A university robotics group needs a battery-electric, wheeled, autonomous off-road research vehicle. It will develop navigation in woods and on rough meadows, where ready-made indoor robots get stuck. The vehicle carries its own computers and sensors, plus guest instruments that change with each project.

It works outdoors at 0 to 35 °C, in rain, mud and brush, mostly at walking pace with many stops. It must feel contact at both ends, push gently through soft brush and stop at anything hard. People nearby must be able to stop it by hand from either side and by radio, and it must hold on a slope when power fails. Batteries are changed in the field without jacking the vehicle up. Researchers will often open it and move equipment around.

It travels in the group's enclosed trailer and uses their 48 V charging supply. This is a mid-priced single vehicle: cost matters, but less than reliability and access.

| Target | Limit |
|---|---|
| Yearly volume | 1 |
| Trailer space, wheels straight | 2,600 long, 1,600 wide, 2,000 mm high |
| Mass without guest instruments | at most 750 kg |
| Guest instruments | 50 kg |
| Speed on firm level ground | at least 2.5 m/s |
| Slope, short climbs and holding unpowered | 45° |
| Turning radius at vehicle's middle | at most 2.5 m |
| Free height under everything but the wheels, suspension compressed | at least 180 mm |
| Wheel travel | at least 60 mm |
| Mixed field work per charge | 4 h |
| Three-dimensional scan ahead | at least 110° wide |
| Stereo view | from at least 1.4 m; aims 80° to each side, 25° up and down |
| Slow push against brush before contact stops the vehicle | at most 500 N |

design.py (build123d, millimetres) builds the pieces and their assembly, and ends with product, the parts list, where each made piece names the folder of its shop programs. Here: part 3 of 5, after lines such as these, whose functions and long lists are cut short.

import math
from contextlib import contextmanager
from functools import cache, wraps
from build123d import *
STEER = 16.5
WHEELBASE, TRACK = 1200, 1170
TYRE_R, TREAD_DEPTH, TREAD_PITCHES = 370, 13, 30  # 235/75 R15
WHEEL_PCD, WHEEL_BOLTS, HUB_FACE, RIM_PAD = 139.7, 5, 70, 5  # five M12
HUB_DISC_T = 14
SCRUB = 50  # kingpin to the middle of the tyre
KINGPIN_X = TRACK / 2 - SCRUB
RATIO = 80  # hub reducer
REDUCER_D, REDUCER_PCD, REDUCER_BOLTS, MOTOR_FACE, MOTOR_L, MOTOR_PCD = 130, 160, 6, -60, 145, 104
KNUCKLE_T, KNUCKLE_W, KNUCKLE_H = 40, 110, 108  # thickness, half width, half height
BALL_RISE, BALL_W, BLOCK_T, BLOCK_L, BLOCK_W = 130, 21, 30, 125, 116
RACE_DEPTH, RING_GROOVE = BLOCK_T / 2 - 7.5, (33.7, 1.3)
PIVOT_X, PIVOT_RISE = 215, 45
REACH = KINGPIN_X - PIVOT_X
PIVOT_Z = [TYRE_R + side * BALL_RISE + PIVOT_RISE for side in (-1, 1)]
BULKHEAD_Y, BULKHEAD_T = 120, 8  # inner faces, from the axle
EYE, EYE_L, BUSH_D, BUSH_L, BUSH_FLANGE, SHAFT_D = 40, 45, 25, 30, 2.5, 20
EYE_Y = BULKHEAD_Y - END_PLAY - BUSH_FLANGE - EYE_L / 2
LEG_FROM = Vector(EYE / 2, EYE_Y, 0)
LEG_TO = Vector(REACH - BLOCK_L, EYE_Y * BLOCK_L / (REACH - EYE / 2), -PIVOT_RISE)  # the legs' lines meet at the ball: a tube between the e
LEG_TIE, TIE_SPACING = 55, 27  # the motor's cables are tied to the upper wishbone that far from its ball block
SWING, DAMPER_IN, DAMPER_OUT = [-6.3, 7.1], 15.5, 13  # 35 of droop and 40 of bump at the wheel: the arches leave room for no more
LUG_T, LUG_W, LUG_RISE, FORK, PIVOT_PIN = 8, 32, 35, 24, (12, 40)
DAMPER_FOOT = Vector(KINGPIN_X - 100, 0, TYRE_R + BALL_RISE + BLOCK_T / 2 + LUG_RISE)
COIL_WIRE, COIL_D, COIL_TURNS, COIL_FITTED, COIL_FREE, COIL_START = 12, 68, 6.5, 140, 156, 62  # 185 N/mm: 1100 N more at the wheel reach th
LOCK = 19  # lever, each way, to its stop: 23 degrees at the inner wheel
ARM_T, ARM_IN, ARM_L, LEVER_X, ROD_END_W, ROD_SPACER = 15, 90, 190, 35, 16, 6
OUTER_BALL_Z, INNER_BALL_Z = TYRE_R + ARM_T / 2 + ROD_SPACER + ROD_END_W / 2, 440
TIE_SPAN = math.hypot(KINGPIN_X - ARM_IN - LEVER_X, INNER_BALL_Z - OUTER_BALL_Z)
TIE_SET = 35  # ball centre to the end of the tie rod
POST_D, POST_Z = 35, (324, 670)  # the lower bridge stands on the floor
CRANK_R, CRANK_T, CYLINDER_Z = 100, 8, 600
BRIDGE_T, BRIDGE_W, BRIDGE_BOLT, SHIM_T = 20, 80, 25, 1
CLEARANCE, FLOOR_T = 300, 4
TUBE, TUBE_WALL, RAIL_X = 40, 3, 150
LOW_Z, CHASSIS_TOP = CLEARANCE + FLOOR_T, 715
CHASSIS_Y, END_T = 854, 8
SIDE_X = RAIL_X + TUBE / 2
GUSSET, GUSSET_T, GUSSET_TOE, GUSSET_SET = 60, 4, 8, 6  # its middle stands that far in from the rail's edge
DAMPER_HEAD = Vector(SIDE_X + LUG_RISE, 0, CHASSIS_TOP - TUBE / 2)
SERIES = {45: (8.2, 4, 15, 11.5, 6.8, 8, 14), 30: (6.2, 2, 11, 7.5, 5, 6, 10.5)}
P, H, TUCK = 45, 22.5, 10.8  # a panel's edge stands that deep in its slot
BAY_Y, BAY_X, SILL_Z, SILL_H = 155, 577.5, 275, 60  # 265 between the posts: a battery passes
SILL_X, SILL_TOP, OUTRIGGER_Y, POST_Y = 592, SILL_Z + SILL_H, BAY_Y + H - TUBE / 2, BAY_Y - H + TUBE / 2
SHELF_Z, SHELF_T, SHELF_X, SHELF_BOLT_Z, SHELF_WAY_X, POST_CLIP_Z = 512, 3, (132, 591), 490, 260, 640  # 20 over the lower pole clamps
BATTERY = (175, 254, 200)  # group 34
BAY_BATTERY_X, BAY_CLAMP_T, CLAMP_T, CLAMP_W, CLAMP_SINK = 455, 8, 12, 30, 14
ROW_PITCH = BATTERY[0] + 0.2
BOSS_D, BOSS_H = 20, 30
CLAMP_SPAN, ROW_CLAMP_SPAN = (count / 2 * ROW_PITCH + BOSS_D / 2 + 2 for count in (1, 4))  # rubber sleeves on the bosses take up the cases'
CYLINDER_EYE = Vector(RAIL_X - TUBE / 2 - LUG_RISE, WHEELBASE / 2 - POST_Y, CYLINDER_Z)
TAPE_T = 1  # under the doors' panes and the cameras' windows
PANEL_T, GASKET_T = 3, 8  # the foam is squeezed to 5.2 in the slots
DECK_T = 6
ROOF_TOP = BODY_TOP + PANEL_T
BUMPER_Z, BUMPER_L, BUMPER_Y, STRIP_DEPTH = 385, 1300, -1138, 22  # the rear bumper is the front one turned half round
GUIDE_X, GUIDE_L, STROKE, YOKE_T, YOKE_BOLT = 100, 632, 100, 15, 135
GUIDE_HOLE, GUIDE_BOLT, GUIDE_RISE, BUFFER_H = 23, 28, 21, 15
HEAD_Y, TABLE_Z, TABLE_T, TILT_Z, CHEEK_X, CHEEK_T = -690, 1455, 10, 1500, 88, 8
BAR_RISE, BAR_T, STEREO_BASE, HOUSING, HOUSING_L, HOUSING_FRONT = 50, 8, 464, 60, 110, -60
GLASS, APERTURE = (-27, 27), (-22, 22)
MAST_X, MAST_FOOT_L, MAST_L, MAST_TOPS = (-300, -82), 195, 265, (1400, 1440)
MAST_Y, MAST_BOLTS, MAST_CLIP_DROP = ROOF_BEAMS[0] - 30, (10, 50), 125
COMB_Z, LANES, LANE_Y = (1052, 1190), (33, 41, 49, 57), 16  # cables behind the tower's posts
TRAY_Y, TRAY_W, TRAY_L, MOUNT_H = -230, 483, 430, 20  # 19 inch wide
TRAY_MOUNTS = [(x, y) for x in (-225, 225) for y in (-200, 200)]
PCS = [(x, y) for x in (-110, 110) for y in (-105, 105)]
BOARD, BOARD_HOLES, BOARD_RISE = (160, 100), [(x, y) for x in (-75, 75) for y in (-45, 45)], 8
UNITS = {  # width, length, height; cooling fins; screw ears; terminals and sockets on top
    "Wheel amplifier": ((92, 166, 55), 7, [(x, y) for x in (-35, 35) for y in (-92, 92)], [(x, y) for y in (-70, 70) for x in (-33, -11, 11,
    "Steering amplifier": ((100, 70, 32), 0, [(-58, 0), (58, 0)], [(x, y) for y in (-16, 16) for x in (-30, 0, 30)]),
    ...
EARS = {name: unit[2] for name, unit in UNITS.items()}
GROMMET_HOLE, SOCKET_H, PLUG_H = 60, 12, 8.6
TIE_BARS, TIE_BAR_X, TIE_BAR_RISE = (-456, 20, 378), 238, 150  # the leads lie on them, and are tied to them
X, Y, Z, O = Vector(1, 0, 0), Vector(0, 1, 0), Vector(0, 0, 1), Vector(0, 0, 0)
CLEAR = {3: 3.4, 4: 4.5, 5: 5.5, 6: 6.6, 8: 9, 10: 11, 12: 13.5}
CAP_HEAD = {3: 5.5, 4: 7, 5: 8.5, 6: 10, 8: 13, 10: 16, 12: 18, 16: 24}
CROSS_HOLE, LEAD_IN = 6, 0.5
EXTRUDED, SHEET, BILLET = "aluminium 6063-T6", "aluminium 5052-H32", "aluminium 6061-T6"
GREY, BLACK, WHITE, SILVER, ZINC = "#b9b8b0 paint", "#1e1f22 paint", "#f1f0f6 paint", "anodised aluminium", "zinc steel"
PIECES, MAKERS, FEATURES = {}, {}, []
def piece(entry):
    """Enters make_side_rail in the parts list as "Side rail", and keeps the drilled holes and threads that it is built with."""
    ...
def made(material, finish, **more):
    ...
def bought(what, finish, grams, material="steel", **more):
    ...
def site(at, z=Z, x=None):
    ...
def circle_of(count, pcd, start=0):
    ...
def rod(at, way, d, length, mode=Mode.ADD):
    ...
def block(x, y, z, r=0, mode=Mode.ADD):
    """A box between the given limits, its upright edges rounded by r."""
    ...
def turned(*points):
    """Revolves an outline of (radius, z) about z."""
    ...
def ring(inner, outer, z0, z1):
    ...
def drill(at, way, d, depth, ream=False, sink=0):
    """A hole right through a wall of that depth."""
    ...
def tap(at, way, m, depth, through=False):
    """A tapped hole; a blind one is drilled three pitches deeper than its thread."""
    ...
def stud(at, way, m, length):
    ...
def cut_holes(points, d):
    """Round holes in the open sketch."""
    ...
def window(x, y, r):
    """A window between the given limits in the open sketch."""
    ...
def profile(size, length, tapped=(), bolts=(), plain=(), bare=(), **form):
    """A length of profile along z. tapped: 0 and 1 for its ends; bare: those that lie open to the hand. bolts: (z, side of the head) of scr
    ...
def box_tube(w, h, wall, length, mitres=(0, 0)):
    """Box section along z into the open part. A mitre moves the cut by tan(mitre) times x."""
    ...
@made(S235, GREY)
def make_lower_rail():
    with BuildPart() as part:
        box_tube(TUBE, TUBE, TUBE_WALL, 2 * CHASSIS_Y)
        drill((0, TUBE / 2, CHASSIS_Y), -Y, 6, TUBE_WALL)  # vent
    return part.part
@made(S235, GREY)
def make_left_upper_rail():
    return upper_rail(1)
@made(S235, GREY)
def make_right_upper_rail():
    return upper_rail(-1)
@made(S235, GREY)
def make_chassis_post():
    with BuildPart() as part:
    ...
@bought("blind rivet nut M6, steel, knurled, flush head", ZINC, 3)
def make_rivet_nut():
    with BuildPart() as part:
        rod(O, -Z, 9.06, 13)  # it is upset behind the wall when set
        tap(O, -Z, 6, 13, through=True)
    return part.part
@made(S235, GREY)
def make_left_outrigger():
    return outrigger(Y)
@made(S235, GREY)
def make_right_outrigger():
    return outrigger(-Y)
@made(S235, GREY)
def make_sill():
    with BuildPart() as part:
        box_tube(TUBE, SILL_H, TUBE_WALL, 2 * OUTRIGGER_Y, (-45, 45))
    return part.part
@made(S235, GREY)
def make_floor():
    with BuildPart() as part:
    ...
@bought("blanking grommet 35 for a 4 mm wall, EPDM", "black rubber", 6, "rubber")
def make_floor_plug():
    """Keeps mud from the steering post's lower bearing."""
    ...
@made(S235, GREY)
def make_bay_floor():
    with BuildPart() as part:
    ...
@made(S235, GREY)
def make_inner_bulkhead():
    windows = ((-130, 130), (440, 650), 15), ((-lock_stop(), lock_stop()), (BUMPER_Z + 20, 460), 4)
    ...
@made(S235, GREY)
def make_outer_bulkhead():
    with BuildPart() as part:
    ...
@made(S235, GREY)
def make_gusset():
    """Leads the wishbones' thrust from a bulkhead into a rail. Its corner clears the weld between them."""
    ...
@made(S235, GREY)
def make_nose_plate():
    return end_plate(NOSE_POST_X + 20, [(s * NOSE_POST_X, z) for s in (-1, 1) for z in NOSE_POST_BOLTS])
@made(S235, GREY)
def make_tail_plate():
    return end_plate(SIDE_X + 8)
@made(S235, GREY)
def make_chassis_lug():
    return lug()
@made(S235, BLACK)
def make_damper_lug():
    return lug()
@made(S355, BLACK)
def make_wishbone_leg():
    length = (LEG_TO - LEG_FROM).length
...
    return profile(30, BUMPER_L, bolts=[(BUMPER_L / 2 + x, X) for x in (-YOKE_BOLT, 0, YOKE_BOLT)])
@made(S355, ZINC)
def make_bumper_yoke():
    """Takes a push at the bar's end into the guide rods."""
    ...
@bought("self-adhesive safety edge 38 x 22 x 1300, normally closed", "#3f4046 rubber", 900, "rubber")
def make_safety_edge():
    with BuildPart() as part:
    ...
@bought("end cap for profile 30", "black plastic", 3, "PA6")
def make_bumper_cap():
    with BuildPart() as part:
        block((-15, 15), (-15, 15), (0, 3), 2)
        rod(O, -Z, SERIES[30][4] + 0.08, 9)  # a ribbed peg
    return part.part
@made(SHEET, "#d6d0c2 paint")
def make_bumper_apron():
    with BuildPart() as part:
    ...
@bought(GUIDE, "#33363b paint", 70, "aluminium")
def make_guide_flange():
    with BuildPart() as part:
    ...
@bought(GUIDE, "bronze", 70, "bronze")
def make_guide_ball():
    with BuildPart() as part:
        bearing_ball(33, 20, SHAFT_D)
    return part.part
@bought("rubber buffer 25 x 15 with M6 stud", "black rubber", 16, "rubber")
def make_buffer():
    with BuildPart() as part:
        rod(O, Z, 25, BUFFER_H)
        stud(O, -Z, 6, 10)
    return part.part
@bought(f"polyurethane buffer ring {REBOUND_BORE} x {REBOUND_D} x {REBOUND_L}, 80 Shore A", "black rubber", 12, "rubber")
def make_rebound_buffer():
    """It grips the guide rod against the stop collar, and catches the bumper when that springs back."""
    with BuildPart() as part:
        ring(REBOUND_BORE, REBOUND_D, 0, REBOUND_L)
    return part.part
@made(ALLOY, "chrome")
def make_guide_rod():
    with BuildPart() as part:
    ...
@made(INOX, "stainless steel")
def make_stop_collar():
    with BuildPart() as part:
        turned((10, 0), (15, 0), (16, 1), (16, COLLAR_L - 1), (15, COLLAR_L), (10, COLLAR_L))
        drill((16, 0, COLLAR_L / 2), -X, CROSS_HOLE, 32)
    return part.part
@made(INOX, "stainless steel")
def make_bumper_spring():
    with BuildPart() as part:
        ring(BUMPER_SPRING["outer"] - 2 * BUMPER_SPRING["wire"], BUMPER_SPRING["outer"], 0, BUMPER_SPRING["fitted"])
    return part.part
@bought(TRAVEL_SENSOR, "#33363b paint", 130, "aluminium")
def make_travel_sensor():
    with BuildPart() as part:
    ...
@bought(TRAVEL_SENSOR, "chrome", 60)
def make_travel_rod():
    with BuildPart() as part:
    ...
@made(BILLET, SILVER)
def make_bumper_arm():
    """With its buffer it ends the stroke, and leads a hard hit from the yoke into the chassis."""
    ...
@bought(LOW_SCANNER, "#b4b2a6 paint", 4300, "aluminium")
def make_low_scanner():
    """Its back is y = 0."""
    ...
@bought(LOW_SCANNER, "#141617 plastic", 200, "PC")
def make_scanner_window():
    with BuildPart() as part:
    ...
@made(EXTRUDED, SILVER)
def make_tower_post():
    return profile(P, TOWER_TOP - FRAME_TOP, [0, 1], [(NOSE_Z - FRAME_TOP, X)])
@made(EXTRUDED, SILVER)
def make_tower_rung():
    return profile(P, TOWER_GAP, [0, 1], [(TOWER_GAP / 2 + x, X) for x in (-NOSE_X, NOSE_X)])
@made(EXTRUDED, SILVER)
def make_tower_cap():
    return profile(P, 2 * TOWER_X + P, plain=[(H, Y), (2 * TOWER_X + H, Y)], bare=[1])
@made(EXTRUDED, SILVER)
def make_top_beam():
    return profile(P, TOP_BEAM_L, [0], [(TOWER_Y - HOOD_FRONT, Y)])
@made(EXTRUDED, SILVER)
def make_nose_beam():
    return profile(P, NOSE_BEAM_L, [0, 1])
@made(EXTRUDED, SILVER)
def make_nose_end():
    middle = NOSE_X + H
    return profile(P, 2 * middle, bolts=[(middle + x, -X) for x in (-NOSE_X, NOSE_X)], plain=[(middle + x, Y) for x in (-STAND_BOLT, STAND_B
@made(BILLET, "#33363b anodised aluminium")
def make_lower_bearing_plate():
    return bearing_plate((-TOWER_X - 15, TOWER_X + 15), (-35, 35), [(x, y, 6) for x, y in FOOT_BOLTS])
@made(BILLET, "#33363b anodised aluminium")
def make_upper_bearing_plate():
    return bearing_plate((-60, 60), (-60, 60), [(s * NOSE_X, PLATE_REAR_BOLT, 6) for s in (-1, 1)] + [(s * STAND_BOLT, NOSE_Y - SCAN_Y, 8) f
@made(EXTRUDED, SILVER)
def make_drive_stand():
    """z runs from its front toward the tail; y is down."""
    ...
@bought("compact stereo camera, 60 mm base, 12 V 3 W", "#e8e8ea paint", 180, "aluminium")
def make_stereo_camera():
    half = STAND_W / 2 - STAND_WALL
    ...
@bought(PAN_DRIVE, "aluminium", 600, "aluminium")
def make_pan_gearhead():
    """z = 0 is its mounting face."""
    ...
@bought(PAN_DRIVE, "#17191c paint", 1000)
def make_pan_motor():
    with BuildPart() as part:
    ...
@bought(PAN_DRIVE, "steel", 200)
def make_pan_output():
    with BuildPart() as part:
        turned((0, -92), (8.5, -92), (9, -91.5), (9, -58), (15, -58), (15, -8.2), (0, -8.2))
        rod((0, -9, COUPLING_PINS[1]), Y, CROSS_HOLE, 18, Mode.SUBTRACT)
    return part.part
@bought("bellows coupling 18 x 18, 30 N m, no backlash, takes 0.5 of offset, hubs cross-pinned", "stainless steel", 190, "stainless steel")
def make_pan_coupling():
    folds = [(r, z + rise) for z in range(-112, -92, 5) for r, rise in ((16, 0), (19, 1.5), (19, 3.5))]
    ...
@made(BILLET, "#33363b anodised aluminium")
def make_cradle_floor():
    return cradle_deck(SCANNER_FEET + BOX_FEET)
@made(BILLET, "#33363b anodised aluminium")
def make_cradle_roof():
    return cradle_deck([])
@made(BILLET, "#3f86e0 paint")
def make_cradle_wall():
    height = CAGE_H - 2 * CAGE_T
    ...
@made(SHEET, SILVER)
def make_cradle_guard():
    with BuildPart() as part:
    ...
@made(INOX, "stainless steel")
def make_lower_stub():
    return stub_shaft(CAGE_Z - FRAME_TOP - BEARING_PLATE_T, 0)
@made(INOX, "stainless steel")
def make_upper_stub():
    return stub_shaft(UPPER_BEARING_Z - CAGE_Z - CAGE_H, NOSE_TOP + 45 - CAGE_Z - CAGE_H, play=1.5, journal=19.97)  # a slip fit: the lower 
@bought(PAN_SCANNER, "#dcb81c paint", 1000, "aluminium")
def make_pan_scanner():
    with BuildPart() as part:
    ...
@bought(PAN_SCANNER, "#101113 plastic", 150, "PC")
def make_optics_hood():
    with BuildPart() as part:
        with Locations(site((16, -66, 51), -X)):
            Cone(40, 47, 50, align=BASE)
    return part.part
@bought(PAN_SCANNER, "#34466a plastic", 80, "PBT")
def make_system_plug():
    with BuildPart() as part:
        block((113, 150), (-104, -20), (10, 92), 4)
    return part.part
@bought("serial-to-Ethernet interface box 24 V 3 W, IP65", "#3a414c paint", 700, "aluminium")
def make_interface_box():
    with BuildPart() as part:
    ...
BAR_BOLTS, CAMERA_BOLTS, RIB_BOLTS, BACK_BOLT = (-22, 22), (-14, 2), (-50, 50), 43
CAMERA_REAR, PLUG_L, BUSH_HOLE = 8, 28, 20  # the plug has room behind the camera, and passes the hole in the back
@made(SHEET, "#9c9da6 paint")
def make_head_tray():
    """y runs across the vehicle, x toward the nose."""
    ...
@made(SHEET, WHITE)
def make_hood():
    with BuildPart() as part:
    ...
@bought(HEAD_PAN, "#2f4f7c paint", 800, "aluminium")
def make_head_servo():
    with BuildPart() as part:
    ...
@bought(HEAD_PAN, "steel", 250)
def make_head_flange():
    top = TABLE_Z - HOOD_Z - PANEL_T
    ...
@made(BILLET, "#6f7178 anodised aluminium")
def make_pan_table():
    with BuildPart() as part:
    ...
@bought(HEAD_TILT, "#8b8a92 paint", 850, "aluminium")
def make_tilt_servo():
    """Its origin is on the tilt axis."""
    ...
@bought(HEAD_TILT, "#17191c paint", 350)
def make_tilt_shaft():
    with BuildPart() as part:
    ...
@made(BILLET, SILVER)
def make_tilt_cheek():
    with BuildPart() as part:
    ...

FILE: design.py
@made(BILLET, SILVER)
def make_camera_bar():
    with BuildPart() as part:
        with BuildSketch():
            Rectangle(STEREO_BASE, 64)
            with Locations(*((s * STEREO_BASE / 2, 9) for s in (-1, 1))):
                RectangleRounded(HOUSING, 82, 4)
        extrude(amount=BAR_T)
        for s in (-1, 1):
            for x, y in [(CHEEK_X + CHEEK_T / 2, y) for y in BAR_BOLTS] + [(STEREO_BASE / 2, y) for y in (*CAMERA_BOLTS, BACK_BOLT)] + [(RIB_BOLTS[1], 0)]:
                drill((s * x, y, BAR_T), -Z, CLEAR[4], BAR_T)
    return part.part


@made(EXTRUDED, SILVER)
def make_camera_rib():
    return profile(30, 224)


@made(EXTRUDED, "#96626a paint")
def make_camera_housing():
    """z runs from its front toward the tail; y is down."""
    with BuildPart() as part:
        box_tube(HOUSING, HOUSING, 3, HOUSING_L)
        for y in (*CAMERA_BOLTS, BACK_BOLT):
            drill((0, HOUSING / 2, y - HOUSING_FRONT), -Y, CLEAR[4], 3)
    return part.part


@made("PA12", "#6d454b plastic")
def make_camera_visor():
    half = HOUSING / 2
    with BuildPart() as part:
        block((-half - 2.5, half + 2.5), (-half - 2.5, half + 2.5), (-16, 10), 5)
        block((-half - 0.4, half + 0.4), (-half - 0.4, half + 0.4), (0, 10), 4, Mode.SUBTRACT)
        block((-27.3, 27.3), (-27.3, 27.3), (-16, -2), 2, Mode.SUBTRACT)
        block(APERTURE, APERTURE, (-2, 0), 3, Mode.SUBTRACT)
    return part.part


@made("foam", "#55585c rubber")
def make_window_tape():
    """Double-sided foam tape: it seals the glass on the visor's ledge, and lets the nylon move under it."""
    with BuildPart() as part:
        block(GLASS, GLASS, (0, TAPE_T), 2.5)
        block(APERTURE, APERTURE, (0, TAPE_T), 3, Mode.SUBTRACT)
    return part.part


@bought("tinted optical window 54 x 54 x 2", "#101216 plastic", 15, "glass")
def make_camera_window():
    with BuildPart() as part:
        block(GLASS, GLASS, (0, 2), 2.5)
    return part.part


@made("PA12", "#96626a plastic")
def make_camera_back():
    half = HOUSING / 2
    with BuildPart() as part:
        block((-half, half), (-half, half), (0, 3), 4)
        block((3.4 - half, half - 3.4), (3.4 - half, half - 3.4), (-6, 0), 1.5)
        block((6 - half, half - 6), (6 - half, half - 6), (-6, 0), 1.5, Mode.SUBTRACT)
        block((-6, 6), (half - 15, half - 3), (-13, 0))
        rod((0, half - 3, BACK_BOLT - HOUSING_FRONT - HOUSING_L), -Y, 5, 12, Mode.SUBTRACT)  # heat-set insert M4
        rod(O, Z, BUSH_HOLE, 3, Mode.SUBTRACT)
    return part.part


@piece({"bought": "INSERT M4x8"})
def make_insert():
    with BuildPart() as part:
        ring(4, 5, -8, 0)
    return part.part


@bought("cable comb for slot 8, four ways", "black plastic", 12, "PA6")
def make_cable_comb():
    with BuildPart() as part:
        with BuildSketch(Plane.XY.offset(-8)):
            Polygon((-12, 0), (LANES[-1] + 6, 0), (LANES[-1] + 6, LANE_Y + 5), (LANES[0] - 6, LANE_Y + 5), (LANES[0] - 10, 4), (-12, 4), align=None)
            cut_holes([(x, LANE_Y) for x in LANES], 6)
            for x in LANES:
                window((x - 2, x + 2), (LANE_Y, LANE_Y + 6), 0)
        extrude(amount=16)
        rod(O, Y, CLEAR[6], 4, Mode.SUBTRACT)
    return part.part


CAMERA = "IEEE 1394 colour camera with 4 mm lens and screw-locked plug, 12 V 3 W"


@bought(CAMERA, "#17191c paint", 180, "aluminium")
def make_camera():
    with BuildPart() as part:
        block((-22, 22), (-20, CAMERA_REAR), (0, 50), 3)
        rod((0, -20, 27), -Y, 34, 36)
        block((-5.5, 5.5), (CAMERA_REAR - 8, CAMERA_REAR), (24, 30), mode=Mode.SUBTRACT)  # socket
        for y in CAMERA_BOLTS:
            tap((0, y, 0), Z, 4, 8)
    return part.part


@bought(CAMERA, "black plastic", 10, "PVC")
def make_camera_plug():
    with BuildPart() as part:
        block((-5.5, 5.5), (CAMERA_REAR - 8, CAMERA_REAR), (24, 30))
        block((-7.5, 7.5), (CAMERA_REAR, CAMERA_REAR + PLUG_L), (22, 32))
    return part.part


def sensor_box(w, l, h):
    """A sealed box that hangs by its ear on one slot; y = 0 is the profile's face, the screws stand at z = 0."""
    with BuildPart() as part:
        block((-w / 2, w / 2), (0, l), (-10 - h, -10), 4)
        block((-w / 2 + 6, w / 2 - 6), (0, 3), (-12, 10))
        for x in (-16, 16):
            rod((x, 0, 0), Y, CLEAR[6], 3, Mode.SUBTRACT)
    return part.part


@bought("radio stop receiver 24 V 2 W, two safety contacts, IP65", "#d9d9de plastic", 350, "PC")
def make_stop_receiver():
    return sensor_box(72, 66, 68)


# ---------------------------------------------------------------- Masts

SPLICE_Z, MAST_KNOB_Z = ROOF_TOP + MAST_FOOT_L - 28, ROOF_TOP + MAST_FOOT_L - 40
SPLICE_BOLTS = [(x, y) for x in (-15, 15) for y in (-18, 18)]
CROSSBAR = (-150, 150)


@made(EXTRUDED, SILVER)
def make_mast_foot():
    blank = profile(30, MAST_FOOT_L)
    with BuildPart() as part:
        add(blank)
        tap(O, Z, 8, 20)
        for z in sorted({top - MAST_L + rise - ROOF_TOP for top in MAST_TOPS for rise in MAST_BOLTS}):
            tap((0, -15, z), Y, 6, 30, through=True)
    return part.part


@made(EXTRUDED, "#e9eaee anodised aluminium")
def make_mast():
    return profile(30, MAST_L, [1], [(z, -Y) for z in MAST_BOLTS])


@made(EXTRUDED, SILVER)
def make_mast_crossbar():
    return profile(30, CROSSBAR[1] - CROSSBAR[0], bolts=[(MAST_X[1] - CROSSBAR[0], Y)])


@made(SHEET, SILVER)
def make_mast_splice():
    with BuildPart() as part:
        with BuildSketch():
            RectangleRounded(58, 60, 4)
            cut_holes(SPLICE_BOLTS, CLEAR[4])
        extrude(amount=PANEL_T)
    return part.part


@bought("knurled knob 24 on a long neck, M4 stud", "white plastic", 14, "PA6")
def make_mast_knob():
    with BuildPart() as part:
        turned((0, 0), (7, 0), (7, 30), (12, 34), (12, 48), (10, 50), (0, 50))
        stud(O, -Z, 4, 7)
    return part.part


RECEIVER = "differential satellite receiver with antenna dome, 12 V 5 W"


@bought(RECEIVER, "#2c7443 plastic", 1300, "PC")
def make_receiver_base():
    with BuildPart() as part:
        for z, size in ((0, 136), (22, 158), (64, 166)):
            with BuildSketch(Plane.XY.offset(z)):
                RectangleRounded(size, size, 0.42 * size)
        loft(ruled=True)
        block((-86, 86), (-86, 86), (64, 72), 74)  # lip of the seam
        block((40, 145), (-42, 42), (36, 76), 14)  # plug housing
        block((25, 85), (-50, 20), (-14, 40), 12)
        stud(O, -Z, 6, 14)  # 5/8 inch stud and its adapter
    return part.part


@bought(RECEIVER, "#ecd65a plastic", 300, "PC")
def make_receiver_dome():
    with BuildPart() as part:
        with BuildSketch(Plane.XZ):
            Ellipse(84, 64)
            Rectangle(90, 70, align=(Align.MIN, Align.MIN), mode=Mode.INTERSECT)
        revolve(axis=Axis.Z)
        block((40, 145), (-42, 42), (-36, 4), 14, Mode.SUBTRACT)
    return part.part


@bought("magnetic field sensor, three axes, 12 V 1 W, IP65", "#c3bad2 plastic", 150, "PC")
def make_compass():
    """y = 0 is the mast's face; its screws stand one over the other."""
    with BuildPart() as part:
        block((-24, 24), (0, 85), (-58, 0), 4)
        block((-12, 12), (0, 3), (-92, -56))
        for z in (-68, -84):
            rod((0, 0, z), Y, CLEAR[4], 3, Mode.SUBTRACT)
    return part.part


@bought("two-band dome aerial for wireless LAN and data radio, two coaxial leads through its M12 bush", "white plastic", 120, "ASA")
def make_aerial():
    with BuildPart() as part:
        turned((0, 0), (44, 0), (44, 8), (36, 24), (20, 36), (0, 40))
        stud(O, -Z, 12, 14)
    return part.part


@bought("split sealing grommet 20 for a 5 mm cable, IP65", "black rubber", 3, "rubber")
def make_cable_bush():
    r = BUSH_HOLE / 2
    with BuildPart() as part:
        turned((2.5, -2), (r + 1, -2), (r + 1.4, 0), (r, 0), (r, PANEL_T), (r + 3, PANEL_T), (r + 2, PANEL_T + 3), (2.5, PANEL_T + 3))
    return part.part


@bought("cable gland M12 x 1.5 with sealing ring, 3 to 6.5, IP68", "black plastic", 5, "PA6")
def make_roof_gland():
    """Drawn shut on its 6 mm cable."""
    with BuildPart() as part:
        turned((3, -8), (6, -8), (6, 0), (7.2, 0), (7.2, 16), (5, 20), (3, 20))
        hexagon(15, 0, 4)
        rod(O, Z, 6, 4, Mode.SUBTRACT)
        FEATURES.append(dict(at=O, way=-Z, m=12, depth=8, male=True, pitch=1.5))
    return part.part


@bought("gland nut M12 x 1.5", "black plastic", 1, "PA6")
def make_gland_nut():
    with BuildPart() as part:
        hexagon(17, 0, 4.5)
        rod(O, Z, 12, 4.5, Mode.SUBTRACT)
        FEATURES.append(dict(at=O, way=Z, m=12, depth=4.5, pitch=1.5))
    return part.part


# ---------------------------------------------------------------- Electronics


def device(name):
    """A unit on a 4 mm base with screw ears."""
    (w, l, h), fins, ears, sockets = UNITS[name]
    reach = [max(size / 2, max(abs(e[k]) for e in ears) + 7) for k, size in enumerate((w, l))]
    with BuildPart() as part:
        with BuildSketch():
            RectangleRounded(2 * reach[0], 2 * reach[1], 4)
            cut_holes(ears, CLEAR[5])
        extrude(amount=4)
        block((-w / 2, w / 2), (-l / 2, l / 2), (4, h), 3)
        with BuildSketch(Plane.XY.offset(h)):
            if fins:
                with GridLocations((w - 14) / (fins - 1), 0, fins, 1):
                    Rectangle(3, l - 56)
            with Locations(*sockets):
                Rectangle(16, 14)
        extrude(amount=SOCKET_H)
    return part.part


@bought("servo amplifier 48 V, 50 A, 120 A peak, field weakening, CAN, safe torque off, encoder input and echo, brake output fed from its 24 V safety input", "#2f4f7c paint", 1700, "aluminium")
def make_wheel_amplifier():
    return device("Wheel amplifier")


@bought("servo amplifier 48 V, 15 A, 30 A peak, CAN, safe torque off", "#2f4f7c paint", 450, "aluminium")
def make_steering_amplifier():
    return device("Steering amplifier")


@bought("isolated converter 48 V to 24 V or 12 V, 400 W", "aluminium", 1300, "aluminium")
def make_converter():
    return device("Converter")


@bought("contactor 48 V 500 A with precharge, mirror contact, 24 V coil", "black plastic", 750, "PBT")
def make_contactor():
    return device("Contactor")


@bought("fuse holder with 40 A fuse, 58 V", "#a8342c plastic", 200, "PBT")
def make_fuse_holder():
    return device("Fuse holder")


@bought("fused power distributor 48 V: main plus bar 500 A, auxiliary plus bar 40 A, minus bar", "black plastic", 900, "PBT")
def make_power_distributor():
    return device("Power distributor")


@bought("blade fuse block, nine fused ways with minus bar", "black plastic", 180, "PBT")
def make_fuse_block():
    return device("Fuse block")


@bought("three-axis servo controller 24 V, 5 A an axis, CAN", "#2f4f7c paint", 350, "aluminium")
def make_servo_controller():
    return device("Servo controller")


@bought("programmable safety relay 24 V, two-channel inputs, speed and direction monitor, muting, contactor feedback, four 8 A outputs, CAN", "#e0b21a plastic", 650, "PA6")
def make_safety_relay():
    return device("Safety relay")


@bought("brake chopper with resistor, clamps at 58 V, 0.5 Ohm, 6 kW for 3 s", "aluminium", 1100, "aluminium")
def make_brake_chopper():
    return device("Brake chopper")


@bought("Ethernet switch, 8 ports, 12 V 6 W", "#33363b paint", 450)
def make_network_switch():
    return device("Network switch")


@bought("inertial measurement unit 12 V 4 W", "#c96a1e paint", 500, "aluminium")
def make_inertial_unit():
    return device("Inertial unit")


@bought("two-axis tilt switch 24 V, two safety contacts, adjustable angle", "#e0b21a plastic", 200, "PBT")
def make_tilt_switch():
    return device("Tilt switch")


@bought("long-range data radio 12 V 5 W", "aluminium", 300, "aluminium")
def make_radio_modem():
    return device("Radio modem")


@bought("fanless industrial PC 12 V 45 W, CAN, IEEE 1394, Ethernet, wireless LAN", "#4a4e55 paint", 4200, "aluminium")
def make_computer():
    return device("Computer")


@made(SHEET, "aluminium")
def make_computer_tray():
    with BuildPart() as part:
        with BuildSketch():
            RectangleRounded(TRAY_W, TRAY_L, 8)
            cut_holes(TRAY_MOUNTS, CLEAR[6])
        extrude(amount=DECK_T)
        for x, y in ((x + u, y + v) for x, y in PCS for u, v in EARS["Computer"]):
            tap((x, y, DECK_T), -Z, 5, DECK_T, through=True)
    return part.part


@bought("rubber mount 25 x 20, M6 stud and M6 socket", "black rubber", 25, "rubber")
def make_rubber_mount():
    with BuildPart() as part:
        rod(O, Z, 25, MOUNT_H)
        stud(O, -Z, 6, 6)
        tap(Z * MOUNT_H, -Z, 6, 10)
    return part.part


@made(SHEET, "aluminium")
def make_tie_bar():
    with BuildPart() as part:
        with BuildSketch():
            RectangleRounded(2 * TIE_BAR_X + 24, 18, 4)
        extrude(amount=DECK_T)
        for s in (-1, 1):
            drill((s * TIE_BAR_X, 0, DECK_T), -Z, CLEAR[6], DECK_T)
    return part.part


@bought("hexagon spacer M6 x 150, stud and socket", "aluminium", 34, "aluminium")
def make_tie_post():
    with BuildPart() as part:
        hexagon(10, 0, TIE_BAR_RISE)
        stud(O, -Z, 6, 6)
        tap(Z * TIE_BAR_RISE, -Z, 6, 12)
    return part.part


@made("FR4", "green")
def make_axle_board():
    """Signal processor of one axle: CAN to its amplifiers, inputs for steering angle and bumper."""
    with BuildPart() as part:
        with BuildSketch():
            RectangleRounded(*BOARD, 3)
            cut_holes(BOARD_HOLES, 3.2)
        extrude(amount=1.6)
    return part.part


@bought("hexagon spacer M3 x 8, stud and socket", "brass", 2, "brass")
def make_board_spacer():
    with BuildPart() as part:
        with BuildSketch():
            RegularPolygon(2.75, 6, major_radius=False)
        extrude(amount=BOARD_RISE)
        stud(O, -Z, 3, 5)
        tap(Z * BOARD_RISE, -Z, 3, 5.5)
    return part.part


@bought("battery isolator 48 V 500 A, panel mounting, with key", "#a8242c plastic", 450, "PBT")
def make_isolator():
    """z = 0 is the panel's inner face."""
    with BuildPart() as part:
        rod(O, -Z, 56, 46)
        rod(O, Z, 24, 18)
        block((-5, 5), (-10, 10), (18, 46), 4)
        for x in (-14, 14):
            rod((x, 0, -46), -Z, 12, 14)
        FEATURES.append(dict(at=O, way=Z, m=24, depth=18, male=True, pitch=1.5))
    return part.part


@bought("charging socket 48 V 30 A, two poles, keyed, with sealing cap", "black plastic", 60, "PBT")
def make_charging_socket():
    """z = 0 is the panel's inner face."""
    with BuildPart() as part:
        rod(O, -Z, 34, 30)
        rod(O, Z, 24, 18)
        rod(Z * 18, Z, 22, 6)
        FEATURES.append(dict(at=O, way=Z, m=24, depth=18, male=True, pitch=1.5))
    return part.part


@bought("sealing panel nut M24 x 1.5", "black plastic", 6, "PA6")
def make_panel_nut():
    with BuildPart() as part:
        with BuildSketch():
            RegularPolygon(16, 6, major_radius=False)
        extrude(amount=7)
        rod(O, Z, 24, 7, Mode.SUBTRACT)
        FEATURES.append(dict(at=O, way=Z, m=24, depth=7, pitch=1.5))
    return part.part


# ---------------------------------------------------------------- Standard parts


def hammer_nut(size, m, t):
    """z = 0 bears on the lips; its neck stands between them."""
    slot, lip, cavity = SERIES[size][:3]
    with BuildPart() as part:
        Cylinder(cavity / 2 - 0.25, t, align=(Align.CENTER, Align.CENTER, Align.MAX))
        Box(cavity, slot - 0.2, 2 * t, mode=Mode.INTERSECT)
        rod(O, Z, slot - 0.3, 0.75 * lip)
        tap(Z * 0.75 * lip, -Z, m, t + 0.75 * lip, through=True)
    return part.part


@bought("hammer nut M6 for slot 8", ZINC, 3)
def make_slot_nut():
    return hammer_nut(45, 6, 5.5)


@bought("hammer nut M4 for slot 6", ZINC, 1)
def make_small_slot_nut():
    return hammer_nut(30, 4, 4)


def bearing_ring(inner, outer, width):
    with BuildPart() as part:
        ring(inner, outer, 0, width)
    return part.part


POST_BEARING = "deep-groove ball bearing 6204-2RS, 20 x 47 x 14, sealed"
PAN_BEARING = "deep-groove ball bearing 6004-2RS, 20 x 42 x 12, sealed"


@bought(POST_BEARING, "steel", 30)
def make_post_bearing_inner():
    return bearing_ring(20, 28.6, 14)


@bought(POST_BEARING, "steel", 76)
def make_post_bearing_outer():
    return bearing_ring(28.7, 47, 14)


@bought(PAN_BEARING, "steel", 20)
def make_pan_bearing_inner():
    return bearing_ring(20, 27, 12)


@bought(PAN_BEARING, "steel", 49)
def make_pan_bearing_outer():
    return bearing_ring(27.1, 42, 12)


@bought("slotted spring pin ISO 13337, 6 x 32", "blackened steel", 3, "spring steel", flexible=True)
def make_collar_pin():
    """It is tapped into a drilled hole, and has no backlash."""
    r, wall = CROSS_HOLE / 2 + 0.02, 0.75
    with BuildPart() as part:
        turned((r - wall, 0), (r - 0.4, 0), (r, 1), (r, 31), (r - 0.4, 32), (r - wall, 32))
        block((0, r), (-0.3, 0.3), (0, 32), mode=Mode.SUBTRACT)
    return part.part


@piece({"bought": "ISO2338 6x20"})
def make_bridge_pin():
    with BuildPart() as part:
        shaft(6, 20, 0.6)
    return part.part


@piece({"bought": "ISO2338 4x12"})
def make_stub_pin():
    with BuildPart() as part:
        shaft(4, 12, 0.4)
    return part.part


KEY = {3: 2.5, 4: 3, 5: 4, 6: 5, 8: 6, 10: 8, 12: 10, 16: 14}
HEXAGON = {5: (8, 3.5), 6: (10, 4), 8: (13, 5.3), 10: (16, 6.4), 12: (18, 7.5)}
NUT_H = {("ISO7040", 5): (4.7, 6.2), ("ISO7040", 8): (6.8, 9.2), ("ISO7040", 10): (8.4, 11.4), ("ISO4035", 12): (6, 6)}
KINDS = {"ISO4762": "Cap screw", "ISO7380": "Button screw", "ISO10642": "Sunk screw", "ISO4017": "Bolt", "ISO7040": "Lock nut", "ISO4035": "Thin nut"}


def hexagon(across, z0, z1, mode=Mode.ADD):
    with BuildSketch(Plane.XY.offset(z0)) as outline:
        RegularPolygon(across / 2, 6, major_radius=False)
    extrude(outline.sketch, z1 - z0, mode=mode)


def make_screw(norm, m, length):
    r, tip = m / 2, [(0, -length), (m / 2 - 0.12 * min(m, 5), -length), (m / 2, 0.12 * min(m, 5) - length)]
    with BuildPart() as part:
        if norm == "ISO4762":
            turned(*tip, (r, 0), (CAP_HEAD[m] / 2, 0), (CAP_HEAD[m] / 2, 0.9 * m), (CAP_HEAD[m] / 2 - 0.09 * m, m), (0, m))
            hexagon(KEY[m], 0.45 * m, m, Mode.SUBTRACT)
        elif norm == "ISO7380":
            head = m * (1.9 if m < 6 else 1.75) / 2
            turned(*tip, (r, 0), (head, 0), (head, 0.08 * m), (0.85 * head, 0.29 * m), (0.42 * head, 0.55 * m), (0, 0.55 * m))
            hexagon(0.6 * m, 0.2 * m, m, Mode.SUBTRACT)
        elif norm == "ISO10642":
            turned(*tip, (r, -0.62 * m), (1.12 * m, 0), (0, 0))
            hexagon(0.65 * m, -0.4 * m, 0, Mode.SUBTRACT)
        else:
            turned(*tip, (r, 0), (0, 0))
            hexagon(HEXAGON[m][0], 0, HEXAGON[m][1])
    return part.part


def make_nut(norm, m):
    flats, height = NUT_H[norm, m]
    with BuildPart() as part:
        hexagon(HEXAGON[m][0], 0, flats)
        rod(O, Z, 0.9 * HEXAGON[m][0], height)
        rod(O, Z, m, height, Mode.SUBTRACT)
    return part.part

def standard(norm, m, length=None):
    """Enters a screw or nut in the parts list, and gives its name."""
    size = f"M{m}x{length}" if length else f"M{m}"
    name = f"{KINDS[norm]} {size}"
    if name not in PIECES:
        PIECES[name] = {"bought": f"{norm} {size}", "finish": "stainless steel" if m < 10 else ZINC}
        MAKERS[name] = cache(lambda: make_screw(norm, m, length) if length else make_nut(norm, m))
    return name


# ---------------------------------------------------------------- Assembly, in the order of the work
# Screws without a lock nut are set with thread locker; those through roof and deck with sealant, those of the lid and side covers on sealing rings

PLACES, BOSSES, BODIES, ORDER = {}, {}, {"frame": []}, []
JOINS, JOINTS, STOPS, LOOPS, COUPLES, SPRINGS, DRIVES, WHEELS = [], [], [], [], [], [], [], []
NOW = dict(frame=Location(), body="frame", steps=ORDER)


@contextmanager
def within(frame=Location(), **change):
    """Work in that frame, on another body, or on other steps."""
    before = dict(NOW)
    NOW.update(change, frame=NOW["frame"] * frame)
    yield
    NOW.update(before)


def point(p):
    return [round(v, 3) for v in (NOW["frame"] * Pos(Vector(p))).position]


def toward(way):
    return [round(v, 5) for v in (NOW["frame"] * Pos(Vector(way))).position - NOW["frame"].position]


def step(copies, way=None, travel=0, path=None, **more):
    """The copies come from way, or along the moves of path."""
    moves = {"path": [toward(p) for p in path]} if path else {"from": toward(way), "travel": travel} if way is not None else {}
    NOW["steps"].append({"put": list(copies), **moves, **more})


def copy(name, place=Location(), body=None):
    PLACES.setdefault(name, []).append(NOW["frame"] * place)
    label = f"{name}-{len(PLACES[name])}"
    BODIES.setdefault(body or NOW["body"], []).append(label)
    return label


def put(name, place=Location(), way=None, travel=0, body=None, **more):
    label = copy(name, place, body)
    step([label], way, travel, **more)
    return label


@contextmanager
def bench(name, way=None, travel=0, **more):
    """What is built aside, and then comes in as one."""
    steps = []
    with within(steps=steps):
        yield
    ORDER.append({"group": name, "steps": steps})
    step(["@" + name], way, travel, **more)


def join(how, first, *others):
    JOINS.extend([first, other, how] for other in others)


def screws(m, length, points, way, norm="ISO4762", out=(), lift=0):
    """out: the moves by which they are brought to their holes. lift: how deep their heads lie."""
    step([copy(standard(norm, m, length), site(p, way)) for p in points], way, length + 2 + lift, out and [way * (length + 1 + lift), *out])


def nuts(m, points, way, norm="ISO7040", out=()):
    step([copy(standard(norm, m), site(p, way)) for p in points], way, 25, out and [way * 25, *out])


def slot_nuts(points, way, along, size=P):
    """Each drops through the slot and is turned a quarter."""
    for p in points:
        place = site(Vector(p) - way * SERIES[size][1], way, along.cross(way))
        put("Slot nut" if size == P else "Small slot nut", place, way, 15, turn={"at": point(p), "axis": toward(way), "angle": 90})


def slot_screws(points, way, t, size=P, norm="ISO7380", **way_in):
    """Through a piece of thickness t into slot nuts."""
    m, lengths = (6, (12, 16, 20, 30)) if size == P else (4, (8, 10, 12, 14))
    length = max(l for l in lengths if l <= t + SERIES[size][3] - 0.5)
    screws(m, length, [Vector(p) + way * t for p in points], way, norm, **way_in)


def mount(name, place, points, way, along, t, size=P, travel=40, norm="ISO7380"):
    slot_nuts(points, way, along, size)
    label = put(name, place, way, travel)
    slot_screws(points, way, t, size, norm)
    return label


def frame_screws(points, way, length=50, size=P, out=()):
    """Across the profile whose middle lies at each point, bearing on the floor of its slot."""
    screws(SERIES[size][5], length, [Vector(p) + way * (size / 2 - SERIES[size][3]) for p in points], way, out=out, lift=SERIES[size][3])


def angle_bracket(corner, first, second, first_slot=None):
    """In the corner between two faces that look toward first and second."""
    spots = Vector(corner) + second * H, Vector(corner) + first * H
    slot_nuts(spots[:1], first, second if first_slot is None else first_slot)
    slot_nuts(spots[1:], second, first)
    put("Angle bracket", site(corner, first, second), (first + second).normalized(), 30)
    for spot, way in zip(spots, (first, second)):
        slot_screws([spot], way, 6, **({} if first.Z else dict(out=[Z * 80], lift=30)))


def across(length, y, z):
    """A length that lies along x, with its own x toward the tail and its y up."""
    return site((-length / 2, y, z), X, Y)


def capped(name, length, y, z, way, ends=(-1, 1)):
    """A length of profile across the vehicle, with caps on its ends."""
    beam = put(name, across(length, y, z), way, 30)
    for s in ends:
        join("press", beam, put("End cap", site((s * length / 2, y, z), X * s, Y), X * s, 15))


def joint(name, kind, on, moves, at, axis, **more):
    JOINTS.append({"name": name, "type": kind, "on": on, "moves": moves, "at": point(at), "axis": toward(axis), **more})


def pin_bolt(at, way, grip, out=()):
    """A shoulder screw through a fork and the bushed eye in it."""
    head = Vector(at) + way * grip / 2
    put("Shoulder screw", site(head, way), way, PIVOT_PIN[1] + 18)
    nuts(10, [head - way * PIVOT_PIN[1]], -way, out=out)


def bush_eyes(way, *eyes):
    for owner, body, at in eyes:
        join("press", owner, put("Eye bush", site(at, way), way, 25, body))


def lead_clip(at, way, side):
    """On a slot that runs along x; its loop lies toward side."""
    mount("Lead clip", site(at, way, side), [at], way, X, 2, travel=20)


def lever_ball(side, lever):
    return Vector(side * LEVER_X, ARM_L, INNER_BALL_Z).rotate(Axis.Z, lever)


def arm_ball(side, angle):
    return X * side * KINGPIN_X + Vector(-side * ARM_IN, ARM_L, OUTER_BALL_Z).rotate(Axis.Z, angle)


def wheel_angle(side, lever):
    """The knuckle's angle at which its tie rod fits."""
    low, high = -35, 35
    for _ in range(40):
        middle = (low + high) / 2
        low, high = (middle, high) if side * ((arm_ball(side, middle) - lever_ball(side, lever)).length - TIE_SPAN) > 0 else (low, middle)
    return middle


def cylinder_length(lever):
    return (Vector(CRANK_R, 0, CYLINDER_Z).rotate(Axis.Z, lever) - CYLINDER_EYE).length


SIDES = (-1, 1)
AXLES = {"front": (Pos(0, -WHEELBASE / 2, 0), -STEER), "rear": (Pos(0, WHEELBASE / 2, 0) * Rot(0, 0, 180), STEER)}
CORNERS = [(axle, side, f"{axle} {'left' if (side > 0) == (axle == 'front') else 'right'}") for axle in AXLES for side in SIDES]
HALF_TURN = {1: Location(), -1: Rot(0, 0, 180)}
ENDS = {"front": HALF_TURN[1], "rear": HALF_TURN[-1]}


def knuckle_frame(axle, side):
    """z along the axle, outward; x toward the middle of the vehicle."""
    return Pos(side * KINGPIN_X, 0, TYRE_R) * Rot(0, 0, wheel_angle(side, AXLES[axle][1])) * site(O, X * side, Y)


def weld_boss(plate, at, way=Z):
    boss = put("Battery boss", Pos(at), way, 20)
    join("weld", plate, boss)
    BOSSES[tuple(point(at))] = boss


def weld_bosses(plate, middle, reach):
    for s in SIDES:
        weld_boss(plate, Vector(middle) + reach * s)


def weld_gusset(rail, wall, corner, along, out):
    """One of its edges runs along the rail, the other out along the bulkhead."""
    normal = along.cross(out)
    join("weld", put("Gusset", site(Vector(corner) - normal * GUSSET_T / 2, normal, along), (along + out).normalized(), 30), rail, wall)


def weld_chassis():
    """MIG fillet welds, with gauge bars between the bulkheads. The pivot holes are reamed in line afterwards."""
    floor = put("Floor", Pos(0, 0, CLEARANCE))
    weld_bosses(floor, Z * LOW_Z, Y * ROW_CLAMP_SPAN)
    lower = {s: put("Lower rail", site((s * RAIL_X, CHASSIS_Y, LOW_Z + TUBE / 2), -Y, X), Z, 60) for s in SIDES}
    join("weld", floor, *lower.values())
    walls, posts = [], {}
    for frame, _ in AXLES.values():
        with within(frame):
            walls += [put(name, site((0, y, 0), -Y, X), Z, 80) for name, y in (("Inner bulkhead", BULKHEAD_Y + BULKHEAD_T), ("Outer bulkhead", -BULKHEAD_Y))]
    for s in SIDES:
        for e in SIDES:
            posts[s, e] = put("Chassis post", Pos(s * RAIL_X, e * POST_Y, LOW_Z + TUBE) * Rot(0, 0, -90 * e), Z, 40)
    upper = {s: put(name, site((s * RAIL_X, CHASSIS_Y, CHASSIS_TOP - TUBE / 2), -Y, X), Z, 60) for s, name in ((-1, "Right upper rail"), (1, "Left upper rail"))}
    ends = [put("Nose plate", site((0, -CHASSIS_Y, 0), -Y, X), -Y, 40), put("Tail plate", site((0, CHASSIS_Y, 0), Y, -X), Y, 40)]
    for s in SIDES:
        for rail in (lower[s], upper[s]):
            join("weld", rail, *walls, *ends, posts[s, -1], posts[s, 1])
        for wall, (end, e) in zip(walls, ((end, e) for end in SIDES for e in (-end, end))):
            y = end * WHEELBASE / 2 + e * (BULKHEAD_Y + BULKHEAD_T)
            weld_gusset(lower[s], wall, (s * SIDE_X, y, LOW_Z + GUSSET_SET), Y * e, X * s)
            weld_gusset(upper[s], wall, (s * (SIDE_X - GUSSET_SET), y, CHASSIS_TOP - TUBE), Y * e, -Z)
        with within(HALF_TURN[s]):
            arms = [put(name, site((SIDE_X, e * OUTRIGGER_Y, SILL_Z + SILL_H / 2), X, Y * e), X, 40) for e, name in ((1, "Left outrigger"), (-1, "Right outrigger"))]
            join("weld", lower[s], *arms)
            join("weld", put("Sill", site((SILL_X, OUTRIGGER_Y, SILL_Z + SILL_H / 2), -Y, X), X, 60), *arms)
            tray = put("Bay floor", Pos(BAY_BATTERY_X, 0, SILL_Z - FLOOR_T), -Z, 40)
            join("weld", tray, *arms)
            weld_bosses(tray, (BAY_BATTERY_X, 0, SILL_Z), X * CLAMP_SPAN)
            for y in (e * WHEELBASE / 2 + v for e in SIDES for v in (FORK / 2, -FORK / 2 - LUG_T)):
                join("weld", upper[s], put("Chassis lug", site((SIDE_X, y, DAMPER_HEAD.Z), Y, Z), X, 40))
            for z in (-FORK / 2 - LUG_T, FORK / 2):
                join("weld", posts[s, -s], put("Chassis lug", site((RAIL_X - TUBE / 2, -POST_Y, CYLINDER_Z + z), Z, Y), path=[X * -40, Z * 200]))
    for (s, e), post in posts.items():
        for z in (SHELF_BOLT_Z, POST_CLIP_Z)[: 1 + (e < 0)]:
            join("crimp", post, put("Rivet nut", site((s * RAIL_X, e * (BAY_Y - H), z), Y * -e), path=[Y * -e * 40, X * s * 600 + Z * 40]))
    return floor, dict(zip(AXLES, walls[::2])), dict(zip(AXLES, walls[1::2]))


def fit_guide_bearings():
    """At the nose, or the tail. They are set to their rod before the screws are tightened, and tilt as it bends, so that it cannot cock in them."""
    for x in (-GUIDE_X, GUIDE_X):
        for y, way, along in ((BULKHEAD_Y - WHEELBASE / 2, -Y, X), (-CHASSIS_Y, Y, Z)):
            at = Vector(x, y, BUMPER_Z)
            ball = copy("Guide ball", site(at + way * (GUIDE_RISE - 10), way))
            step([copy("Guide flange", site(at, way, along)), ball], path=[way * 35, X * -x / 2, Z * 400])
            screws(6, 12, [at + way * 6 + along * e * GUIDE_BOLT for e in SIDES], way, out=[way * 20, X * -x / 2, Z * 400])
    return ball


def bearing(kind, place, way, inner_body):
    rings = copy(kind + " bearing outer", place), copy(kind + " bearing inner", place, inner_body)
    step(rings, way, 20)
    return rings


def fit_steering(axle, floor, inner_wall, outer_wall):
    """Both bearings are pressed on the post against an anvil that stands in the floor's hole, which is plugged afterwards."""
    lever, body = AXLES[axle][1], axle + " lever"
    inners = []

    def bridge(z, up):
        with bench(f"{axle} bridge at {z}", Z, 500):
            plate = put("Steering bridge", site((0, 0, z), up, X * up.Z))
            outer, inner = bearing("Post", site((0, 0, z), -up), up, body)
            join("press", plate, outer)
            inners.append(inner)
        middle = z - up.Z * BRIDGE_T / 2
        put("Bridge shim", site((0, BULKHEAD_Y, middle), -Y, X), path=[Z * 25, Y * -60, Z * 400] if up.Z > 0 else [Z * 60])
        for e in SIDES:
            screws(8, 25, [(s * BRIDGE_BOLT, e * (BULKHEAD_Y + BULKHEAD_T), middle) for s in SIDES], Y * e)
        join("press", put("Bridge pin", site((0, -BULKHEAD_Y - BULKHEAD_T, middle), Y), -Y, 24), outer_wall, plate)

    bridge(POST_Z[0], Z)
    turn = {"at": point(O), "axis": [0, 0, 1], "angle": -lever}
    with bench(body, path=[Z * 16, Y * (-(ARM_L + 17 - 30) / 2), Z * 500], turn=turn), within(Rot(0, 0, lever), body=body):
        post = put("Steering post", Pos(0, 0, POST_Z[0]))
        arm = put("Steering lever", Pos(0, 0, INNER_BALL_Z - ROD_END_W / 2 - ROD_SPACER - ARM_T), -Z, 120)
        join("weld", post, arm)
        for z in (-FORK / 2 - CRANK_T, FORK / 2):
            join("weld", post, put("Steering crank", Pos(0, 0, CYLINDER_Z + z), Z, 130))
    bridge(POST_Z[1], -Z)
    join("press", post, *inners)
    join("snap", floor, put("Floor plug", Pos(0, 0, CLEARANCE), -Z, 20))
    put("Sensor magnet", Pos(0, 0, POST_Z[1] + 14), Z, 20, body)
    put("Angle sensor", Pos(0, 0, POST_Z[1] + BRIDGE_T), Z, 60)
    screws(5, 16, [(0, y, POST_Z[1] + BRIDGE_T + 4) for y in (-36, 36)], Z)
    joint(body, "hinge", "frame", body, Z * CYLINDER_Z, Z, range=[-LOCK - lever, LOCK - lever])
    STOPS.extend({"joint": body, "at": e * LOCK - lever, "between": [arm, inner_wall]} for e in SIDES)  # the cylinder's end switches act a degree sooner


def fit_cylinder(axle):
    lever = AXLES[axle][1]
    pin = Vector(CRANK_R, 0, CYLINDER_Z).rotate(Axis.Z, lever)
    along = (pin - CYLINDER_EYE).normalized()
    with bench(axle + " cylinder", path=[X * -50, Y * 185, X * -5 + Z * 300]):
        case = copy("Steering cylinder", site(CYLINDER_EYE, along, Z.cross(along)), axle + " cylinder")
        ram = copy("Cylinder rod", site(pin, -along, Z.cross(-along)), axle + " ram")
        step([case, ram])
        bush_eyes(Z, (case, axle + " cylinder", CYLINDER_EYE), (ram, axle + " ram", pin))
    pin_bolt(CYLINDER_EYE, Z, FORK + 2 * LUG_T, [Y * 100, Z * 300])
    with within(body=axle + " lever"):
        pin_bolt(pin, Z, FORK + 2 * CRANK_T, [Y * -60, Z * 300])
    joint(axle + " cylinder", "hinge", "frame", axle + " cylinder", CYLINDER_EYE, Z, range=[-3, 3])
    travel = [round(cylinder_length(a) - cylinder_length(lever), 1) for a in (LOCK, -LOCK)]
    joint(axle + " steering", "slide", axle + " cylinder", axle + " ram", CYLINDER_EYE + along * 300, along, range=travel)
    LOOPS.append({"between": [axle + " ram", axle + " lever"], "at": point(pin), "axis": [0, 0, 1]})
    DRIVES.append({"joint": axle + " steering", "by": [case, ram], "rated": 5000, "peak": 6500, "speed": 35, "brake": True})  # no brake: its screw locks itself


def leg_tie(middle):
    """On the upper wishbone's leg toward the middle of the vehicle, from its pivot; z runs along the leg."""
    start, end = (Vector(p.X, middle.Y * p.Y, p.Z) for p in (LEG_FROM, LEG_TO))
    along = (end - start).normalized()
    return site(end - along * LEG_TIE, along, Z.cross(along) * middle.Y)


def fit_wishbone(name, level, middle, **way_in):
    """In the frame of the corner, x outward. level: -1 lower, 1 upper. middle: the way to the middle of the vehicle."""
    body, z = f"{name} {'upper' if level > 0 else 'lower'} arm", PIVOT_Z[level > 0]
    ball = Vector(REACH, 0, -PIVOT_RISE)
    with bench(body, **way_in), within(Pos(PIVOT_X, 0, z), body=body):
        head = put("Ball block", site(ball - Z * level * BLOCK_T / 2, Z * -level, X))
        eyes, legs = {}, {}
        for e in SIDES:
            start, end = (Vector(p.X, e * p.Y, p.Z) for p in (LEG_FROM, LEG_TO))
            along = (end - start).normalized()
            legs[e] = put("Wishbone leg", site(start, along, along * along.X - X), -X, 30)
            eyes[e] = put("Wishbone eye", site(Y * e * (EYE_Y - EYE_L / 2), Y * e, X), -X, 30)
            join("weld", legs[e], head, eyes[e])
        join("weld", put("Wishbone tube", site(Y * (EYE_L / 2 - EYE_Y), Y), -X, 50), *eyes.values())
        if level > 0:
            for y in (FORK / 2 + LUG_T, -FORK / 2):
                join("weld", head, put("Damper lug", site((DAMPER_FOOT.X - PIVOT_X, y, ball.Z + BLOCK_T / 2), -Y, X), Z, 30))
        for e in SIDES:
            join("press", eyes[e], put("Bush", site(Y * e * (EYE_Y + EYE_L / 2), Y * e), Y * e, 35))
        race = copy("Joint race", Pos(ball))
        step([race, copy("Joint ball", Pos(ball), name + " knuckle")], Z * -level, 35)
        join("press", head, race)
        join("snap", head, put("Retaining ring", site(ball - Z * level * (BLOCK_T / 2 - RACE_DEPTH), Z * -level), Z * -level, 20))
        if level > 0:
            join("clamp", legs[middle.Y], put("Motor tie", leg_tie(middle), in_place="tied"))
    span = BULKHEAD_Y + BULKHEAD_T
    put("Pivot shaft", site((PIVOT_X, -span, z), Y), middle, 2 * span + 5)
    for e in SIDES:
        put("Shaft washer", site((PIVOT_X, e * span, z), Y * e), Y * e, 20)
        screws(12, 25, [(PIVOT_X, e * (span + 3), z)], Y * e, "ISO4017")
    joint(body, "hinge", "frame", body, (PIVOT_X, 0, z), -Y, range=SWING)


def fit_drive(name, side):
    """In the knuckle's frame."""
    knuckle = put("Knuckle")
    join("weld", knuckle, put("Steering arm", site(Y * ARM_T / 2, -Y, X) * Rot(180, 0, 0) * Pos(0, 0, -ARM_T), X, 30))
    case, hub, sun = copy("Reducer case"), copy("Reducer hub", Rot(0, 0, 90 * side), name + " wheel"), copy("Sun shaft", body=name + " rotor")
    step([case, hub, sun], Z, 90)
    screws(10, 55, [(x, y, -KNUCKLE_T / 2) for x, y in circle_of(REDUCER_BOLTS, REDUCER_PCD)], -Z)
    stator, rotor = copy("Motor stator"), copy("Motor rotor", body=name + " rotor")
    step([stator, rotor, copy("Motor brake"), copy("Motor encoder")], -Z, 45)  # the greased spline slides in by hand, and the two motor bolts keep it in mesh
    screws(8, MOTOR_L + 15, [(x, y, MOTOR_END) for x, y in circle_of(2, MOTOR_PCD, 90)], -Z)
    put("Brake cover", Location(), -Z, 55)
    screws(5, 12, [(x, y, MOTOR_END - 4) for x, y in circle_of(2, MOTOR_PCD)], -Z)
    joint(name + " wheel", "hinge", name + " knuckle", name + " wheel", Z * SCRUB, Z * (1 if "left" in name else -1))
    joint(name + " rotor", "hinge", name + " knuckle", name + " rotor", Z * MOTOR_FACE, Z * (1 if "left" in name else -1))
    COUPLES.append({"follows": name + " rotor", "drive": name + " wheel", "ratio": RATIO, "between": [sun, hub], "unit": True})
    DRIVES.append({"joint": name + " wheel", "by": [stator, rotor], "rated": 430, "peak": 1150, "speed": 440, "brake": True})


def fit_damper(name):
    along = (DAMPER_FOOT - DAMPER_HEAD).normalized()
    side = Y.cross(along)
    with bench(name + " damper", -side if side.Z < 0 else side, 200):
        case = copy("Damper body", site(DAMPER_HEAD, along, side), name + " damper")
        piston = copy("Damper rod", site(DAMPER_FOOT, -along, -side), name + " damper rod")
        step([case, piston])
        bush_eyes(Y, (case, name + " damper", DAMPER_HEAD), (piston, name + " damper rod", DAMPER_FOOT))
        seats = DAMPER_HEAD + along * COIL_START, DAMPER_HEAD + along * (COIL_START + COIL_FITTED)
        spring = put("Coil spring", site(seats[0], along), along, 230, name + " damper")
        put("Spring seat", site(seats[1], -along, Y), -Y, 60, name + " damper rod")
    pin_bolt(DAMPER_HEAD, Y, FORK + 2 * LUG_T)
    with within(body=name + " upper arm"):
        pin_bolt(DAMPER_FOOT, Y, FORK + 2 * LUG_T)
    joint(name + " damper", "hinge", "frame", name + " damper", DAMPER_HEAD, Y, range=[-6, 6])
    joint(name + " suspension", "slide", name + " damper", name + " damper rod", DAMPER_HEAD + along * 150, along, range=[-DAMPER_IN, DAMPER_OUT])
    STOPS.extend({"joint": name + " suspension", "at": end, "between": [piston, case]} for end in (-DAMPER_IN, DAMPER_OUT))
    LOOPS.append({"between": [name + " damper rod", name + " upper arm"], "at": point(DAMPER_FOOT), "axis": toward(Y)})
    SPRINGS.append({"copy": spring, "from": [name + " damper", point(seats[0])], "to": [name + " damper rod", point(seats[1])]})


def fit_tie_rod(axle, side, name):
    lever = AXLES[axle][1]
    ends = {axle + " lever": lever_ball(side, lever), name + " knuckle": arm_ball(side, wheel_angle(side, lever))}
    inner, outer = ends.values()
    along = (outer - inner).normalized()
    up = (Z - along * along.Z).normalized()
    for body, ball in ends.items():
        put("Rod end spacer", Pos(ball - Z * (ROD_END_W / 2 + ROD_SPACER)), Z, 20, body)
    with bench(name + " tie rod", path=[Z * 25, along * 550]), within(body=name + " tie rod"):
        put("Tie rod", site(inner + along * TIE_SET, along))
        for (body, ball), way in zip(ends.items(), (-along, along)):
            with bench(f"{name} rod end at {body}", way, 30):
                step([copy("Rod end", site(ball, up, -way)), copy("Rod end ball", Pos(ball), body)])
                nuts(12, [ball - way * (TIE_SET - 6)], -way, "ISO4035")
    for body, ball in ends.items():
        with within(body=body):
            put("Rod end spacer", Pos(ball + Z * ROD_END_W / 2), Z, 20)
            screws(12, 40, [ball + Z * (ROD_END_W / 2 + ROD_SPACER)], Z)
    joint(name + " tie rod", "ball", axle + " lever", name + " tie rod", inner, Z, range={"tilt": [-10, 10], "lean": [-10, 10], "turn": [-50, 50]})
    LOOPS.append({"between": [name + " tie rod", name + " knuckle"], "at": point(outer), "axis": [0, 0, 1], "type": "ball"})


def fit_corner(axle, side, name):
    knuckle, angle = name + " knuckle", wheel_angle(side, AXLES[axle][1])
    low, high = (Vector(side * KINGPIN_X, 0, TYRE_R + e * BALL_RISE) for e in SIDES)
    with within(HALF_TURN[side]):
        fit_wishbone(name, -1, Y * side, way=X, travel=200)
    put("Joint spacer", Pos(low + Z * BALL_W / 2), Z, 20, knuckle)
    with bench(knuckle, path=[Z * 15, X * side * 400]), within(knuckle_frame(axle, side), body=knuckle):
        fit_drive(name, side)
    put("Joint spacer", Pos(side * KINGPIN_X, 0, TYRE_R + KNUCKLE_H), Z, 20, knuckle)
    with within(HALF_TURN[side]):
        fit_wishbone(name, 1, Y * side, path=[Z * 12, X * 450])
        fit_damper(name)
    with within(body=knuckle):
        screws(16, 55, [low - Z * BALL_W / 2], -Z)
        screws(16, 55, [high + Z * BALL_W / 2], Z)
    lock = sorted(wheel_angle(side, e * LOCK) - angle for e in SIDES)
    joint(knuckle, "ball", name + " lower arm", knuckle, low, Z, range={"tilt": [-8, 8], "lean": [-8, 8], "turn": [round(a, 1) for a in lock]})
    LOOPS.append({"between": [knuckle, name + " upper arm"], "at": point(high), "axis": [0, 0, 1], "type": "ball"})
    fit_tie_rod(axle, side, name)


def fit_wheel(axle, side, name):
    with within(AXLES[axle][0] * knuckle_frame(axle, side) * Rot(0, 0, 90 * side), body=name + " wheel"):
        tyre = copy("Tyre", Pos(0, 0, SCRUB))
        step([copy("Rim", Pos(0, 0, SCRUB)), tyre], Z, 300)
        put("Hub disc", Pos(0, 0, HUB_FACE + RIM_PAD), Z, 100)
        screws(12, 35, [(x, y, HUB_FACE + RIM_PAD + HUB_DISC_T) for x, y in circle_of(WHEEL_BOLTS, WHEEL_PCD)], Z, "ISO10642")
    WHEELS.append([name + " wheel", tyre])


def row_battery(k):
    return Pos(0, k * ROW_PITCH, LOW_Z) * Rot(0, 0, 90)


def bay_battery(z):
    """Its poles stand toward the door."""
    return Pos(BAY_BATTERY_X, 0, z) * Rot(0, 0, 180)


def battery(place, clamp_way, **way_in):
    case, top = copy("Battery", place), copy("Battery top", place)
    step([case, top], **way_in)
    for name, (x, y) in zip(("Pole clamp", "Pole fuse"), POLES.values()):
        join("clamp", top, put(name, place * Pos(x, y, BATTERY[2]), path=[Z * 14, *clamp_way(y)]))


def sleeve_boss(spot):
    join("press", BOSSES[tuple(point(spot))], put("Boss sleeve", Pos(spot), Z, BOSS_H + 5))


def fit_row():
    """To be changed they are lifted over the lower rail, and go out between the posts and through an emptied bay."""
    for k in (-0.5, 0.5, -1.5, 1.5):
        battery(row_battery(k), lambda y: [X * y, Z * 300], path=[Y * (math.copysign(1.5, k) - k) * ROW_PITCH + Z * 0.5, Z * 450])
    top = LOW_Z + BATTERY[2] - CLAMP_SINK
    for e in SIDES:
        sleeve_boss((0, e * ROW_CLAMP_SPAN, LOW_Z))
    put("Row battery clamp", Pos(0, 0, top) * Rot(0, 0, 90), Z, 300)
    screws(8, 180, [(0, e * ROW_CLAMP_SPAN, top + CLAMP_T) for e in SIDES], Z, "ISO4017")


def fit_bay_posts():
    posts = {}
    for s in SIDES:
        with within(HALF_TURN[s]):
            for e, name in ((1, "Left bay post"), (-1, "Right bay post")):
                posts[s] = put(name, Pos(BAY_X, e * BAY_Y, SILL_TOP), Z, 40)
            screws(8, 25, [(BAY_X, e * BAY_Y, SILL_TOP - TUBE_WALL) for e in SIDES], -Z, lift=SILL_H)
    return posts
